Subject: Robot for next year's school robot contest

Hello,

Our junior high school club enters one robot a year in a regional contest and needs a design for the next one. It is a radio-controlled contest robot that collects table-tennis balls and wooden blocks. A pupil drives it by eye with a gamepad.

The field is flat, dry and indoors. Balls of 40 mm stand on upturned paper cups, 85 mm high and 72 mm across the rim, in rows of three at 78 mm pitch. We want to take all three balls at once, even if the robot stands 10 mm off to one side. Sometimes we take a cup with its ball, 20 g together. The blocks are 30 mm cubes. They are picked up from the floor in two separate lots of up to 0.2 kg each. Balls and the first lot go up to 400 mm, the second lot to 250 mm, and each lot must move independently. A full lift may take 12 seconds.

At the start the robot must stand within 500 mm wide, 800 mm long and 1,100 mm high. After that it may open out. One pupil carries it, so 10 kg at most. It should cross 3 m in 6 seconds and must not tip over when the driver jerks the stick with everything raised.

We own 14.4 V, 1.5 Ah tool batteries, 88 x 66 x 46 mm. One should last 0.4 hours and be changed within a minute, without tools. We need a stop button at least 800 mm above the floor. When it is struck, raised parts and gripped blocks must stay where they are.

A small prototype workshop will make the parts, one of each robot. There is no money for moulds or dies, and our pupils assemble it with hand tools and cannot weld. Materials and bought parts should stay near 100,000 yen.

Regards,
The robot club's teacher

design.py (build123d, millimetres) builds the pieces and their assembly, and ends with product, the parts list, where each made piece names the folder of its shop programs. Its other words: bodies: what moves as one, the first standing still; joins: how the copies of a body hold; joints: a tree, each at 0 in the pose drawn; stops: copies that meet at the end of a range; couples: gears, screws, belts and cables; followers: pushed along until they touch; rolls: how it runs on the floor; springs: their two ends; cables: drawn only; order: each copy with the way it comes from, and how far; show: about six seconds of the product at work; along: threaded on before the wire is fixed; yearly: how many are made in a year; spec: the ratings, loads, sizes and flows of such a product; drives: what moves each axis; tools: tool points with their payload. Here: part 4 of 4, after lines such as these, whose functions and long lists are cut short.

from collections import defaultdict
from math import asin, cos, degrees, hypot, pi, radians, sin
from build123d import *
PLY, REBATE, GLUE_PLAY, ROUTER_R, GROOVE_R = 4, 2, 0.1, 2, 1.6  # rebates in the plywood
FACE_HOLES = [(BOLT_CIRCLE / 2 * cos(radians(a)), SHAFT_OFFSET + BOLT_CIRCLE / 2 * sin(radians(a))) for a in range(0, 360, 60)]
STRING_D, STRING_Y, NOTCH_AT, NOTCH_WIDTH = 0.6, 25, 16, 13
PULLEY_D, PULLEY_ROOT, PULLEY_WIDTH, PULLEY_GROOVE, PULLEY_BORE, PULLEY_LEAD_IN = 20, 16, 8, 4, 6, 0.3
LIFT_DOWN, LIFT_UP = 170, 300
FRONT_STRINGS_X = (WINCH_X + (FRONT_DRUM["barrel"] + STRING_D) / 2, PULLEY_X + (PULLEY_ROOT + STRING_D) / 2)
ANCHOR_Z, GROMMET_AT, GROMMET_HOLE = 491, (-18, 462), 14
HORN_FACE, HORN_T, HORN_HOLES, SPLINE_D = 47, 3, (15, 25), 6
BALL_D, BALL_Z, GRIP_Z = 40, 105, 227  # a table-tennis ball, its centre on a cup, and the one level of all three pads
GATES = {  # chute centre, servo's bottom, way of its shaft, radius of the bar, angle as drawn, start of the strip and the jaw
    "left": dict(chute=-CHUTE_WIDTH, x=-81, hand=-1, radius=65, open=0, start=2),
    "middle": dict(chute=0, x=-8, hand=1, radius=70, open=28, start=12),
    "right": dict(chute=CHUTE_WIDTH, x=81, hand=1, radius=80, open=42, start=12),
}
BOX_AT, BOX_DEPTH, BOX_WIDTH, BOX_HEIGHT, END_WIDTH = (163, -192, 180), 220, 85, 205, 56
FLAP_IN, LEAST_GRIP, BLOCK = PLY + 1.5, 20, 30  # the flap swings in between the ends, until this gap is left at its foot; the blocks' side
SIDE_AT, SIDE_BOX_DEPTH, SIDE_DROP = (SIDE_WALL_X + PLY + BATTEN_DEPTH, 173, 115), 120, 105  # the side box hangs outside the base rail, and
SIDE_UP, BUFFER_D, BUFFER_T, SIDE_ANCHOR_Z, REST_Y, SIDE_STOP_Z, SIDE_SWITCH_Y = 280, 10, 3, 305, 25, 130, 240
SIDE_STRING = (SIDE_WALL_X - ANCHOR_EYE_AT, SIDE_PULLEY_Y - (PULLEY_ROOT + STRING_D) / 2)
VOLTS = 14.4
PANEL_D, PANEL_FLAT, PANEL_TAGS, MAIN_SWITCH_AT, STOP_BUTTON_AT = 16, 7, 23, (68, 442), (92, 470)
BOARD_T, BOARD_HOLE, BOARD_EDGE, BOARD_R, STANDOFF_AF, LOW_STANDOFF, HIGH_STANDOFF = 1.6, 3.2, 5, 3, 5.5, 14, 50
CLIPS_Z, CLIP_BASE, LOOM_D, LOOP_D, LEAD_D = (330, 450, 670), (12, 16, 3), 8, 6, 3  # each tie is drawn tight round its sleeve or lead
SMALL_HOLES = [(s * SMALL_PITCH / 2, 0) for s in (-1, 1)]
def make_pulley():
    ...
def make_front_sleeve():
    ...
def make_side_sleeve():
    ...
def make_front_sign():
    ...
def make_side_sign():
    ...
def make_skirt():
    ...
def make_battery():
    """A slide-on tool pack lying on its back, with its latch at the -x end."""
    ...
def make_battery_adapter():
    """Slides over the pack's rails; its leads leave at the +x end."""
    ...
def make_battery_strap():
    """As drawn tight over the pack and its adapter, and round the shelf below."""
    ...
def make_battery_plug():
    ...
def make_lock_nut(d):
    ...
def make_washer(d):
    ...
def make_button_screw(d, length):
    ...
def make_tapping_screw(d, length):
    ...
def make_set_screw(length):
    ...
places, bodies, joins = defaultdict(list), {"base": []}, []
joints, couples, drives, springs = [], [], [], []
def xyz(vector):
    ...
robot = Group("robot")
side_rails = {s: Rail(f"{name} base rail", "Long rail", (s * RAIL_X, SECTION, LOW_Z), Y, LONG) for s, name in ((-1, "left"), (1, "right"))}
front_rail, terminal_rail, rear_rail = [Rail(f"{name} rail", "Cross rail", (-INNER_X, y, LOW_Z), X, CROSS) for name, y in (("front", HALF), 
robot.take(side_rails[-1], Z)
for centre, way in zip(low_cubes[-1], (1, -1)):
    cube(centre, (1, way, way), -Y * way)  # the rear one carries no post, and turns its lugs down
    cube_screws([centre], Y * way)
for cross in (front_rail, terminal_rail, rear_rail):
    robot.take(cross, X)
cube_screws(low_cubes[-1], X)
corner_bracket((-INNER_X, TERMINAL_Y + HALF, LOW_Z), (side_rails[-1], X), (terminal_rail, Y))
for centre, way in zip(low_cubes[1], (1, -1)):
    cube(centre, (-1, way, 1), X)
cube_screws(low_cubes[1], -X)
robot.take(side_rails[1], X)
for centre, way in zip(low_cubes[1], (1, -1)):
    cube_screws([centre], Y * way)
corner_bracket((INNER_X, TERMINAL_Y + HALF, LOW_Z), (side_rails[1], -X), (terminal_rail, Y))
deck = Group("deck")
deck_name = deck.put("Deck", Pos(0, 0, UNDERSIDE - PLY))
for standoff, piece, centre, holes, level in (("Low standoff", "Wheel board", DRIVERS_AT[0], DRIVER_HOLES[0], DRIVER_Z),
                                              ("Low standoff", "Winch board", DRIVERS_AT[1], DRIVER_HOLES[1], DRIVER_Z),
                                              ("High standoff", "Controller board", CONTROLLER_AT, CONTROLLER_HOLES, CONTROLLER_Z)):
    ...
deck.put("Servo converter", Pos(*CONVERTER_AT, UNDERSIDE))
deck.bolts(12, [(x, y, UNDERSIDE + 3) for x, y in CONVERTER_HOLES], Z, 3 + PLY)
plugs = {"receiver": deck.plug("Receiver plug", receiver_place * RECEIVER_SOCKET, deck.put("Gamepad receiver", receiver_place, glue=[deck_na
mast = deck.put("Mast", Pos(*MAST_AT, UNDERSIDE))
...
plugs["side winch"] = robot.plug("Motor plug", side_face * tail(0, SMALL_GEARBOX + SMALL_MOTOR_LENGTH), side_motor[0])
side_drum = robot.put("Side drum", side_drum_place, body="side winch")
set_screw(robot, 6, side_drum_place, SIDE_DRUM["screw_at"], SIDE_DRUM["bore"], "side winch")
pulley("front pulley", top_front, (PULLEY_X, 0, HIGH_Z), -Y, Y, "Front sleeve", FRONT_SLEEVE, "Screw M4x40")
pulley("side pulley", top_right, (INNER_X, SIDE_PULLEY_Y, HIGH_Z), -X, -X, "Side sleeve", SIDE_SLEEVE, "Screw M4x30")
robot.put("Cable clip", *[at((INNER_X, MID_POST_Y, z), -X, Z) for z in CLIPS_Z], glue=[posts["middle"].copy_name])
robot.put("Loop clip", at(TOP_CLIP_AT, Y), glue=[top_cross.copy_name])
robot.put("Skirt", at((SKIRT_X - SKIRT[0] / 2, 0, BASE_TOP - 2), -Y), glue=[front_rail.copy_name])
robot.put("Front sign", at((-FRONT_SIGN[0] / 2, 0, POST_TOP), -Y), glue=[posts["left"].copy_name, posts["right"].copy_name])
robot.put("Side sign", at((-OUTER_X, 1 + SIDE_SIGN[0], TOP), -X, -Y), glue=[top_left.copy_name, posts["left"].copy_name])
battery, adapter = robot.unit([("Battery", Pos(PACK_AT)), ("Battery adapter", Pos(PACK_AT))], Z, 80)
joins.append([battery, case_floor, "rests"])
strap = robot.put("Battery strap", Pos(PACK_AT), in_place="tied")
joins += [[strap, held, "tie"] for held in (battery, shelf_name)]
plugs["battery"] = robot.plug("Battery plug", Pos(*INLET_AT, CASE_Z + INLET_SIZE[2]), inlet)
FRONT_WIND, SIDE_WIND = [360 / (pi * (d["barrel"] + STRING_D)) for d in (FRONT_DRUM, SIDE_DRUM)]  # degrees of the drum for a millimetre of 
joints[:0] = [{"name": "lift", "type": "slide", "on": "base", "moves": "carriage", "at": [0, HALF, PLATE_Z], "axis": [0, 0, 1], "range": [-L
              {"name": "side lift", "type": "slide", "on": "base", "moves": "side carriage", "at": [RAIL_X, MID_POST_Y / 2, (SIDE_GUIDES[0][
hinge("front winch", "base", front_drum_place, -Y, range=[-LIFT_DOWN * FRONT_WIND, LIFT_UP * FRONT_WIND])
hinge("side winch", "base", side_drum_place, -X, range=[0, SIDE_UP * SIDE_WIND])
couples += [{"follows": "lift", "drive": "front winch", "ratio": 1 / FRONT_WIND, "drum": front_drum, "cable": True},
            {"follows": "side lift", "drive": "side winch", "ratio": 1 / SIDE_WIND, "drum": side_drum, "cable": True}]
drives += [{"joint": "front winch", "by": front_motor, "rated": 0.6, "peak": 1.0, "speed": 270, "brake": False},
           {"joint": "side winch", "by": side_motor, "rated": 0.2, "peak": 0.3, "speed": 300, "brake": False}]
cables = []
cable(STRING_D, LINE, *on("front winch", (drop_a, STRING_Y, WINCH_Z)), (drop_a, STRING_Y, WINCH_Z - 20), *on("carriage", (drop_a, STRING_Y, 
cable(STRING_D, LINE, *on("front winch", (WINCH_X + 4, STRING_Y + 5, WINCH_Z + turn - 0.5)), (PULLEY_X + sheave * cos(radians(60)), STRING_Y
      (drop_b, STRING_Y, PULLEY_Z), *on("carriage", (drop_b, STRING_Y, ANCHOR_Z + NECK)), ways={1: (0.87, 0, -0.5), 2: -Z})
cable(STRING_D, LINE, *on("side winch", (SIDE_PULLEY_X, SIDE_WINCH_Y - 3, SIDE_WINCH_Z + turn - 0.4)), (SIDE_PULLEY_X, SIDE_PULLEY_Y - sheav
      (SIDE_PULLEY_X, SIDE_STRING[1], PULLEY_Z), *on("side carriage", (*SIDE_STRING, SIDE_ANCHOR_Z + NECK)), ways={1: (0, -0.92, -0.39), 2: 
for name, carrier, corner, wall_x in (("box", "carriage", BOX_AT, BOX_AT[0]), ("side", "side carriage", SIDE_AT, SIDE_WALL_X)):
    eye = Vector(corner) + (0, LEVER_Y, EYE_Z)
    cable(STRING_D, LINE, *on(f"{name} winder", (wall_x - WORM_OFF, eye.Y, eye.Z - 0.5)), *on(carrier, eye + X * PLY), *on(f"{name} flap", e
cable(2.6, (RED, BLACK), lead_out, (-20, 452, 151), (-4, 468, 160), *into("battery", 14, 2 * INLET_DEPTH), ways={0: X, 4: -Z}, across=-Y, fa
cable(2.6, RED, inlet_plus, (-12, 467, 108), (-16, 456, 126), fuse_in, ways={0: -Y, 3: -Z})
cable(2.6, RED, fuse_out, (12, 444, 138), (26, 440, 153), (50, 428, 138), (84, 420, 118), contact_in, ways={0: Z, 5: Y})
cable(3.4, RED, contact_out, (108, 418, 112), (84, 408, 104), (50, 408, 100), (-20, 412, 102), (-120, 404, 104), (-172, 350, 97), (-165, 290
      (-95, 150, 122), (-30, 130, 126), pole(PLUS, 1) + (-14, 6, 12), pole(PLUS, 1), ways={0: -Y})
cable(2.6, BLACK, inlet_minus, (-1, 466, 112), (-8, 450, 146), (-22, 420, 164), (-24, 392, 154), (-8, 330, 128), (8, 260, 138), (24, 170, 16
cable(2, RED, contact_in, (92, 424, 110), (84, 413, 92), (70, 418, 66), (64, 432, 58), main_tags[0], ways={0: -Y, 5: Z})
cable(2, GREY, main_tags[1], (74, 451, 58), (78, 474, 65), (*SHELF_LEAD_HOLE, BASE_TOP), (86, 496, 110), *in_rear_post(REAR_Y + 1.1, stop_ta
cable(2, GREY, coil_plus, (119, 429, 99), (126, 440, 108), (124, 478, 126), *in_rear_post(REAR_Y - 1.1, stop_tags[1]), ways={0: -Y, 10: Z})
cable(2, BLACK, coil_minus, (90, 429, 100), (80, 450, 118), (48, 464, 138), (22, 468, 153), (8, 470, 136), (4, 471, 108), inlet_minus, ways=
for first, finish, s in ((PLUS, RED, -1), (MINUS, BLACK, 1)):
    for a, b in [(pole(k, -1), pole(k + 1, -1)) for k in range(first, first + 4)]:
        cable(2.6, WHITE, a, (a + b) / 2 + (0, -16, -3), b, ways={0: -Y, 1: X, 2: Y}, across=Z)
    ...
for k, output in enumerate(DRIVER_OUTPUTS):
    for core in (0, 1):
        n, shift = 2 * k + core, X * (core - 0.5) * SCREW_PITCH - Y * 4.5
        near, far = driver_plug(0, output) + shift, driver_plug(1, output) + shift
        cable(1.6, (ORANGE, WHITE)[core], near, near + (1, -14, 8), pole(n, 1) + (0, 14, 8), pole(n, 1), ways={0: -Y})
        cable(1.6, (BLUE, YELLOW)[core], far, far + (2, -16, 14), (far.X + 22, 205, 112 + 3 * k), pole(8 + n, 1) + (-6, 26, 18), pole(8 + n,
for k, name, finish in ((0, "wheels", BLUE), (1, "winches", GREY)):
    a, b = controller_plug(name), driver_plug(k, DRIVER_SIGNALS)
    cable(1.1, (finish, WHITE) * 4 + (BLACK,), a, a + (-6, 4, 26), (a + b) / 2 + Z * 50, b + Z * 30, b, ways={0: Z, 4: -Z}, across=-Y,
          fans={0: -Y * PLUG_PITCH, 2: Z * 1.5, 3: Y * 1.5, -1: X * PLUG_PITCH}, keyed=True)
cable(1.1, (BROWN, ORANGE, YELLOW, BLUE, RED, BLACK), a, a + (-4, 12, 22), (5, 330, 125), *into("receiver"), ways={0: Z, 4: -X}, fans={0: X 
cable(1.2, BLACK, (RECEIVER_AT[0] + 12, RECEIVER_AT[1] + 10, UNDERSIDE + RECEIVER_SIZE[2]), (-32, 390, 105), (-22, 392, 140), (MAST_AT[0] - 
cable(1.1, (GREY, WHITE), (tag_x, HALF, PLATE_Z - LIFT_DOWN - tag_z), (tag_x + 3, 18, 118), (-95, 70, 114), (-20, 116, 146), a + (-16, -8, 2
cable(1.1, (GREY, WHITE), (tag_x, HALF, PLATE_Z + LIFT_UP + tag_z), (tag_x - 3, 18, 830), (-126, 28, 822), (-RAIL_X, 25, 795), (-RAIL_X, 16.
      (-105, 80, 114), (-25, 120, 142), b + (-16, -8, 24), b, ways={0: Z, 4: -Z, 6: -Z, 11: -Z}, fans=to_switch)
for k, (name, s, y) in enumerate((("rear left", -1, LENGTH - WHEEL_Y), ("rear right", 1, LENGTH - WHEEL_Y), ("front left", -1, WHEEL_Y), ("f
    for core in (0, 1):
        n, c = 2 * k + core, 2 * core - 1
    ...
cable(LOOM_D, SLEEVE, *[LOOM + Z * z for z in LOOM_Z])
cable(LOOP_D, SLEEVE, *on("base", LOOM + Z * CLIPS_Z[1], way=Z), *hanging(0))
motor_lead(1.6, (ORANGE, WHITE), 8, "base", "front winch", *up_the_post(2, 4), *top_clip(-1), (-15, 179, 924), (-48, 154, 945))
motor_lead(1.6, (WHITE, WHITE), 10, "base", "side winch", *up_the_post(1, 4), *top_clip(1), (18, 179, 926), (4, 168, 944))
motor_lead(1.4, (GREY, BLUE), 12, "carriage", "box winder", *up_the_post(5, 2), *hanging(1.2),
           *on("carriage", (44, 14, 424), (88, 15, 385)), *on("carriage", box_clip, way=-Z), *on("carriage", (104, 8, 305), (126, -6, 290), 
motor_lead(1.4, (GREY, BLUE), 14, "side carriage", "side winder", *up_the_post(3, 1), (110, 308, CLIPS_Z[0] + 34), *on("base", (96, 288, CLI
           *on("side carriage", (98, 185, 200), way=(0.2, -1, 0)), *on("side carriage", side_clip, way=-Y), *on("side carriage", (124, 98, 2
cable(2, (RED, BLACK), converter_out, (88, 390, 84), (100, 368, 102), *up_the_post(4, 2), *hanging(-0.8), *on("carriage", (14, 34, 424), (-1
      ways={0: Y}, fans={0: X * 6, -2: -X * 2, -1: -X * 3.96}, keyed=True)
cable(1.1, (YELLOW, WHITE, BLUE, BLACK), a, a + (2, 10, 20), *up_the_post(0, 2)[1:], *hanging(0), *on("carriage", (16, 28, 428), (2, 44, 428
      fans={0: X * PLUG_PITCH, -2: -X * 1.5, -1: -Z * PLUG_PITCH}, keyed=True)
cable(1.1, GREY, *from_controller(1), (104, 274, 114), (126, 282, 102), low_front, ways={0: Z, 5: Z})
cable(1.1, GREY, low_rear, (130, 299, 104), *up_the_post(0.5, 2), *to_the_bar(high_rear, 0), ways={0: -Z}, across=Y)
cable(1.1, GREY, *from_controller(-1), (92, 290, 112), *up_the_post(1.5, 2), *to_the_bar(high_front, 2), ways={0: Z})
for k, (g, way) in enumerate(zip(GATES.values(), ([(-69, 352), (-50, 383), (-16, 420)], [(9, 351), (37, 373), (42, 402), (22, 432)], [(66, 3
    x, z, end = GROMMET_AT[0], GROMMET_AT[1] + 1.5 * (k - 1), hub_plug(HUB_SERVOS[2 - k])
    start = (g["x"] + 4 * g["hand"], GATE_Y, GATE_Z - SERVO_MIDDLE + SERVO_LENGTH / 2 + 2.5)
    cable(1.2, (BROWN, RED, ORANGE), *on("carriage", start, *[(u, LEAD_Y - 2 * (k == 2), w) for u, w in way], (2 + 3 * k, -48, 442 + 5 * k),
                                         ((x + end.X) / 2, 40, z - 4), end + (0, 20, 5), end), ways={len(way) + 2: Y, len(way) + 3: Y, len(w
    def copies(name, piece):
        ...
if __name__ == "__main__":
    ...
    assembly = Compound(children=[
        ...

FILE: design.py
        *copies("Front sleeve", make_front_sleeve()),  # Front sleeve
        *copies("Pulley", make_pulley()),  # Pulley
        *copies("Side sleeve", make_side_sleeve()),  # Side sleeve
        *copies("Skirt", make_skirt()),  # Skirt
        *copies("Front sign", make_front_sign()),  # Front sign
        *copies("Side sign", make_side_sign()),  # Side sign
        *copies("Battery", make_battery()),  # Battery
        *copies("Battery adapter", make_battery_adapter()),  # Battery adapter
        *copies("Battery strap", make_battery_strap()),  # Battery strap
        *copies("Battery plug", make_battery_plug()),  # Battery plug
        *copies("Lock nut M3", make_lock_nut(3)),  # Lock nut M3
        *copies("Lock nut M4", make_lock_nut(4)),  # Lock nut M4
        *copies("Screw M3x10", make_button_screw(3, 10)),  # Screw M3x10
        *copies("Screw M3x12", make_button_screw(3, 12)),  # Screw M3x12
        *copies("Screw M3x14", make_button_screw(3, 14)),  # Screw M3x14
        *copies("Screw M3x16", make_button_screw(3, 16)),  # Screw M3x16
        *copies("Screw M3x25", make_button_screw(3, 25)),  # Screw M3x25
        *copies("Screw M3x30", make_button_screw(3, 30)),  # Screw M3x30
        *copies("Screw M3x8", make_button_screw(3, 8)),  # Screw M3x8
        *copies("Screw M4x10", make_button_screw(4, 10)),  # Screw M4x10
        *copies("Screw M4x30", make_button_screw(4, 30)),  # Screw M4x30
        *copies("Screw M4x40", make_button_screw(4, 40)),  # Screw M4x40
        *copies("Screw M5x10", make_button_screw(5, 10)),  # Screw M5x10
        *copies("Screw M5x12", make_button_screw(5, 12)),  # Screw M5x12
        *copies("Screw M5x8", make_button_screw(5, 8)),  # Screw M5x8
        *copies("Set screw M3x4", make_set_screw(4)),  # Set screw M3x4
        *copies("Set screw M3x5", make_set_screw(5)),  # Set screw M3x5
        *copies("Set screw M3x6", make_set_screw(6)),  # Set screw M3x6
        *copies("Tapping screw 2.2x13", make_tapping_screw(2.2, 13)),  # Tapping screw 2.2x13
        *copies("Tapping screw 2.9x13", make_tapping_screw(2.9, 13)),  # Tapping screw 2.9x13
        *copies("Tapping screw 2.9x16", make_tapping_screw(2.9, 16)),  # Tapping screw 2.9x16
        *copies("Tapping screw 2.9x19", make_tapping_screw(2.9, 19)),  # Tapping screw 2.9x19
        *copies("Tapping screw 2.9x9.5", make_tapping_screw(2.9, 9.5)),  # Tapping screw 2.9x9.5
        *copies("Washer M3", make_washer(3)),  # Washer M3
        *copies("Washer M4", make_washer(4)),  # Washer M4
        *copies("Washer M5", make_washer(5)),  # Washer M5
    ])


# ================================================================ The product
def made(name, material, finish, **more):
    return {name: {"folder": name.lower().replace(" ", "_"), "material": material, "finish": finish, **more}}


def bought(name, what, finish, material, grams, **more):
    return {name: {"bought": what, "finish": finish, "material": material, "grams": grams, **more}}


def thread(d, start, end, male=False, pitch=None):
    return {"male": male, "d": d, "pitch": pitch or {3: 0.5, 4: 0.7, 5: 0.8}[d], "from": list(start), "to": list(end)}


def gates_at(angle):
    return {f"{name} gate": angle - g["open"] for name, g in GATES.items()}


def lifts_at(front, side):
    """The winches' angles for these heights; the pulleys run with their strings."""
    run = 360 / (pi * (PULLEY_ROOT + STRING_D))
    return {"front winch": front * FRONT_WIND, "side winch": side * SIDE_WIND, "front pulley": -front * run, "side pulley": side * run}


def flaps_at(angle):
    return {f"{name} winder": angle * WINDER_RATIO for name in DROPS}


def flaps_on(gap):
    return {f"{name} winder": -flap_angle(name, gap) * WINDER_RATIO for name in DROPS}


def face_threads(holes):
    return [thread(3, (x, y, 0), (x, y, -6.5)) for x, y in holes]


WHEEL_MOTOR = "gear motor 37 mm, brushed 12 V 4 W with suppression capacitors, spur gears 1:44, 230 rpm, stall 0.8 N m at 2.3 A"
WINCH_MOTOR = "gear motor 37 mm, brushed 12 V 5 W with suppression capacitors, spur gears 1:270, 45 rpm, 0.15 A free, stall 3.6 N m at 2.8 A"

SMALL_MOTOR = "gear motor 25 mm, brushed 12 V 4 W with suppression capacitors, spur gears 1:227, 50 rpm, 0.1 A free, stall 1.9 N m at 1.5 A"
WORM = "worm gearbox 1:216, self-locking, with brushed 260 motor 12 V 2 W and suppression capacitors, 46 rpm, stall 0.3 N m at 0.8 A"
MECANUM = "mecanum wheel 60 x 31 with 8 rollers at 45 degrees, set of two left and two right"
SERVO = "standard servo 5 V, 1.0 N m, metal gears, ball bearings, potentiometer, with 25T metal horn"
HINGE = "butt hinge 30 x 26, stainless"
SWITCH = "subminiature microswitch 20 x 6.4 with long-overtravel plunger, trips at 1 mm of 3.2, 30 V 1 A"
TERMINALS = "barrier terminal strip, 26 poles at 7.62, 20 A"
PACK = "lithium-ion tool battery 14.4 V 1.5 Ah with protection and thermistor, and its terminal adapter"
PATCHED = ("Screw M3x8", "Screw M3x10", "Screw M4x10", "Screw M5x8", "Screw M5x10", "Screw M5x12", "Set screw M3x4", "Set screw M3x5", "Set screw M3x6")  # those that go into tapped metal
PLYWOOD_PIECES = ("Deck", "Shelf", "Chute back", "Left front", "Middle front", "Right front", "Tall side", "Cheek side", "Short side", "Hanger side",
                  "Box wall", "Box roof", "Box end", "Box flap", "Side wall", "Side box wall", "Side end", "Side roof", "Side flap")
PIECES = [
    *[made(name, "aluminium 6063-T6", "aluminium") for name in ("Post", "Long rail", "Cross rail", "Sign rail")],
    *[made(name, "plywood", "plywood") for name in PLYWOOD_PIECES],
    *[made(name, "pine", "pine") for name in ("Batten", "Box cleat", "Side cleat")],
    made("Mast", "beech", "beech"),
    made("Motor bracket", "aluminium 5052-H32", "black anodised aluminium"),
    *[made(name, "aluminium 5052-H32", "aluminium") for name in ("Winch bracket", "Side winch bracket", "Pulley plate", "Carriage plate", "Stop plate")],
    *[made(name, "stainless steel 304", "stainless steel") for name in ("Box hanger", "Guide strap")],
    *[made(name, "aluminium 6061-T6", "aluminium") for name in ("Front drum", "Side drum", "Front sleeve", "Side sleeve", "Wheel coupling", "Bobbin", "String anchor")],
    *[made(name, "acetal (POM)", "white plastic") for name in ("Pulley", "Guide bar")],
    *[made(name, "PETG", "#f59a1e plastic") for name in ("Left gate arm", "Right gate arm", "Flap lever", "Orange strip")],
    *[made(name, "PETG", "black plastic") for name in ("Left jaw", "Middle jaw", "Right jaw", "Servo post", "Stop block", "Shaft bearer")],
    made("Jaw pad", "foam", "black foam"),
    made("Grip mat", "rubber NR", "#cdb574 rubber"),
    made("White strip", "ABS", "white plastic"),
    made("Blue strip", "ABS", "#3a48c0 plastic"),
    made("Stop bar", "aluminium 6061-T6", "#cfeaa0 paint"),
    *[made(name, "acrylic", "clear") for name in ("Case floor", "Case side", "Case end", "Case divider", "Board guard")],
    *[made(name, "card", "white paper") for name in ("Front sign", "Side sign")],
    made("Skirt", "card", "#c4a47a paper"),
    *[made(name, "FR4", "green plastic") for name in ("Wheel board", "Winch board", "Controller board", "Servo hub")],
    bought("Corner cube", "three-way corner cube for 20 mm section, die-cast, with locating lugs", "black paint", "aluminium A380", 12),
    bought("Corner bracket", "corner bracket 20 x 20 x 17 for 20 mm section, die-cast, with locating lugs", "aluminium", "aluminium A380", 6),
    bought("Slot nut", "slot nut M5 for slot 6, with sprung ball", "zinc steel", "mild steel S235", 2, threads=[thread(5, (0, 0, -0.6), (0, 0, -5.1))]),
    bought("End cap", "end cap for 20 mm section", "black plastic", "PA6", 1),
    bought("Wheel motor", WHEEL_MOTOR, "#6a6c70 steel", "mild steel S235", 145, threads=face_threads(FACE_HOLES)),
    bought("Wheel motor shaft", WHEEL_MOTOR, "steel", "steel C45", 7),
    bought("Winch motor", WINCH_MOTOR, "zinc steel", "mild steel S235", 175, threads=face_threads(FACE_HOLES)),
    bought("Winch motor shaft", WINCH_MOTOR, "steel", "steel C45", 7),
    bought("Side winch motor", SMALL_MOTOR, "#ece2ea paint", "mild steel S235", 95, threads=face_threads(SMALL_HOLES)),
    bought("Side winch shaft", SMALL_MOTOR, "steel", "steel C45", 2),
    *[bought(name, MECANUM, "aluminium", "aluminium 5052-H32", 55) for name in ("Mecanum hub left", "Mecanum hub right")],
    bought("Mecanum roller", MECANUM, "#6f7076 plastic", "TPU", 4),
    bought("Servo", SERVO, "black plastic", "ABS", 51),
    bought("Servo horn", SERVO, "black anodised aluminium", "aluminium 6061-T6", 4, threads=[thread(3, (r, 0, HORN_FACE), (r, 0, HORN_FACE - HORN_T)) for r in HORN_HOLES]),
    bought("Worm gearbox", WORM, "black plastic", "ABS", 25),
    bought("Flap motor", WORM, "steel", "mild steel S235", 28),
    bought("Worm shaft", WORM, "steel", "steel C45", 13),
    *[bought(name, HINGE, "stainless steel", "stainless steel 304", 3.5) for name in ("Fixed leaf", "Flap leaf")],
    bought("Rubber band", "rubber band 6 x 1, free length 25, 0.25 N/mm", "#c89050 rubber", "rubber NR", 0.4),
    bought("Limit switch", SWITCH, "black plastic", "PBT-GF30", 1.5),
    bought("Switch plunger", SWITCH, "red plastic", "acetal (POM)", 0.1),
    bought("Terminal strip", TERMINALS, "black plastic", "PBT-GF30 V0", 60),
    bought("Terminal links", TERMINALS, "nickel", "brass C260", 40),
    bought("Battery", PACK, "#30323a plastic", "PC-ABS V0", 290),
    bought("Battery adapter", PACK, "#b9b2a8 plastic", "ABS", 40),
    bought("Battery strap", "hook-and-loop battery strap 20 x 350", "#d8b888 fabric", "fabric", 5),
    bought("Battery socket", "XT60 socket with mounting ears, 30 A", "yellow plastic", "PA6", 6),
    bought("Battery plug", "XT60 plug, 30 A", "yellow plastic", "PA6", 4),
    *[bought(name, f"JST XH plug, {poles} poles, 3 A", "white plastic", "PA6", 0.15 * poles) for name, poles in (("Motor plug", 2), ("Receiver plug", 6))],
    bought("Fuse holder", "blade fuse holder with fuse 10 A 32 V", "black plastic", "PA6", 10),
    bought("Relay", "automotive mini relay with mounting tab, normally open, 30 A, coil 12 V (to 18 V) 1.6 W with suppressor", "black plastic", "PA6-GF30", 32),
    *[bought(name, what, finish, "PA6", 16, threads=[thread(PANEL_D, (0, 0, 0), (0, 0, -12), True, 1)])
      for name, what, finish in (("Main switch", "latching push switch 16 mm, 24 V 3 A", "black plastic"), ("Stop button", "latching emergency stop button 16 mm, normally closed, 24 V 1 A", "red plastic"))],
    bought("Panel nut", "panel nut M16 x 1", "nickel", "brass C360", 3, threads=[thread(PANEL_D, (0, 0, 0), (0, 0, 3), pitch=1)]),
    bought("Servo converter", "step-down converter module, 9 to 24 V in, 5 V 10 A out", "aluminium", "aluminium A380", 70),
    bought("Gamepad receiver", "wireless gamepad receiver module 2.4 GHz, 3.3 V 0.1 W", "black plastic", "ABS", 12),
    bought("Aerial", "stub aerial 2.4 GHz with lead", "black plastic", "TPU", 2),
    *[bought(name, f"cable tie 3.6 on a self-adhesive mount 16 x 12, closed to {d} mm", "black plastic", "PA6", 1) for name, d in (("Cable clip", LOOM_D), ("Loop clip", LOOP_D), ("Lead clip", LEAD_D))],
    bought("Grommet", "grommet 10 x 14 x 2", "black rubber", "rubber", 0.5),
    *[bought(name, f"hexagon spacer M3 x {length}, tapped through", "aluminium", "aluminium 6061-T6", round(0.05 * length, 1), threads=[thread(3, (0, 0, 0), (0, 0, length))])
      for name, length in (("Low standoff", LOW_STANDOFF), ("High standoff", HIGH_STANDOFF))],
    {"Buffer": {"bought": "FOOT 10x3"}},
    *[{name: {"bought": f"{standard} {name.split()[-1]}" + ", with nylon locking patch" * (name in PATCHED), "finish": "zinc steel"}} for name in places
      for kind, standard in (("Screw", "ISO7380"), ("Lock nut", "ISO10511"), ("Washer", "ISO7089"), ("Set screw", "ISO4026"), ("Tapping screw", "TAPPING")) if name.startswith(kind)],
]

product = {
    "name": "School contest robot with mecanum base, two string lifts, ball chutes and block grippers",
    "yearly": 1,
    "pieces": {name: entry for piece in PIECES for name, entry in piece.items()},
    "bodies": bodies,
    "joins": joins,
    "joints": joints,
    "stops": [{"joint": "lift", "at": -LIFT_DOWN, "between": [front_guides[0], lower_stop]},
              {"joint": "lift", "at": LIFT_UP, "between": [front_guides[0], upper_stop]},
              {"joint": "side lift", "at": 0, "between": [side_guides[1], side_stop]},
              {"joint": "side lift", "at": SIDE_UP, "between": ["Side roof-1", side_upper_stop]}],
    "couples": couples,
    "followers": [{"joint": f"{name} switch", "between": pair, "toward": -1}
                  for name, pair in (("lower", [lower_plunger, front_guides[0]]), ("upper", [upper_plunger, front_guides[0]]),
                                     ("side lower", [side_lower_plunger, side_guides[1]]), ("side upper", [side_upper_plunger, "Side roof-1"]))],
    "springs": springs,
    "drives": drives,
    "rolls": {"along": [0, -1, 0], "wheels": wheels},  # it also drives sideways and turns on the spot
    "tools": [{"on": box_flap, "at": xyz(Vector(BOX_AT) + (BOX_WIDTH - PLY, BOX_DEPTH / 2, 0)), "payload_kg": 0.2},
              {"on": side_flap, "at": xyz(Vector(SIDE_AT) + (BOX_WIDTH - PLY, SIDE_BOX_DEPTH / 2, -SIDE_DROP)), "payload_kg": 0.2},
              *[{"on": pad, "at": spot, "payload_kg": 0.02} for pad, spot in pads.items()]],  # one ball, or a cup with its ball
    "cables": cables,
    "order": robot.steps,
    "show": [{"move": {"roll": 200, **gates_at(60), **flaps_at(35)}, "seconds": 0.8},
             {"move": lifts_at(BALL_Z - GRIP_Z, 0), "seconds": 0.7},
             {"move": gates_at(0), "seconds": 0.4},
             {"move": lifts_at(BALL_Z - GRIP_Z + BALL_D, 0), "seconds": 0.3},
             {"move": {"roll": 40}, "seconds": 0.5},
             {"move": lifts_at(-LIFT_DOWN, 0), "seconds": 0.5},
             {"move": flaps_on(BLOCK), "seconds": 0.6},
             {"move": {**lifts_at(LIFT_UP, SIDE_UP), "roll": 0}, "seconds": 1.8},
             {"move": {**gates_at(70), **flaps_at(50)}, "seconds": 0.7}],
    # The loads cover each winch's peak pull on a jammed lift, all on one string.
    "spec": {"grams": 7400, "volts": VOLTS, "watts": 40, "run_hours": 0.4,
             "loads": [{"on": "String anchor-1", "newtons": 97, "way": [0, 0, 1], "at": [FRONT_STRINGS_X[0], STRING_Y, ANCHOR_Z]},
                       {"on": "String anchor-3", "newtons": 60, "way": [0, 0, 1], "at": [*SIDE_STRING, SIDE_ANCHOR_Z]}]},
}
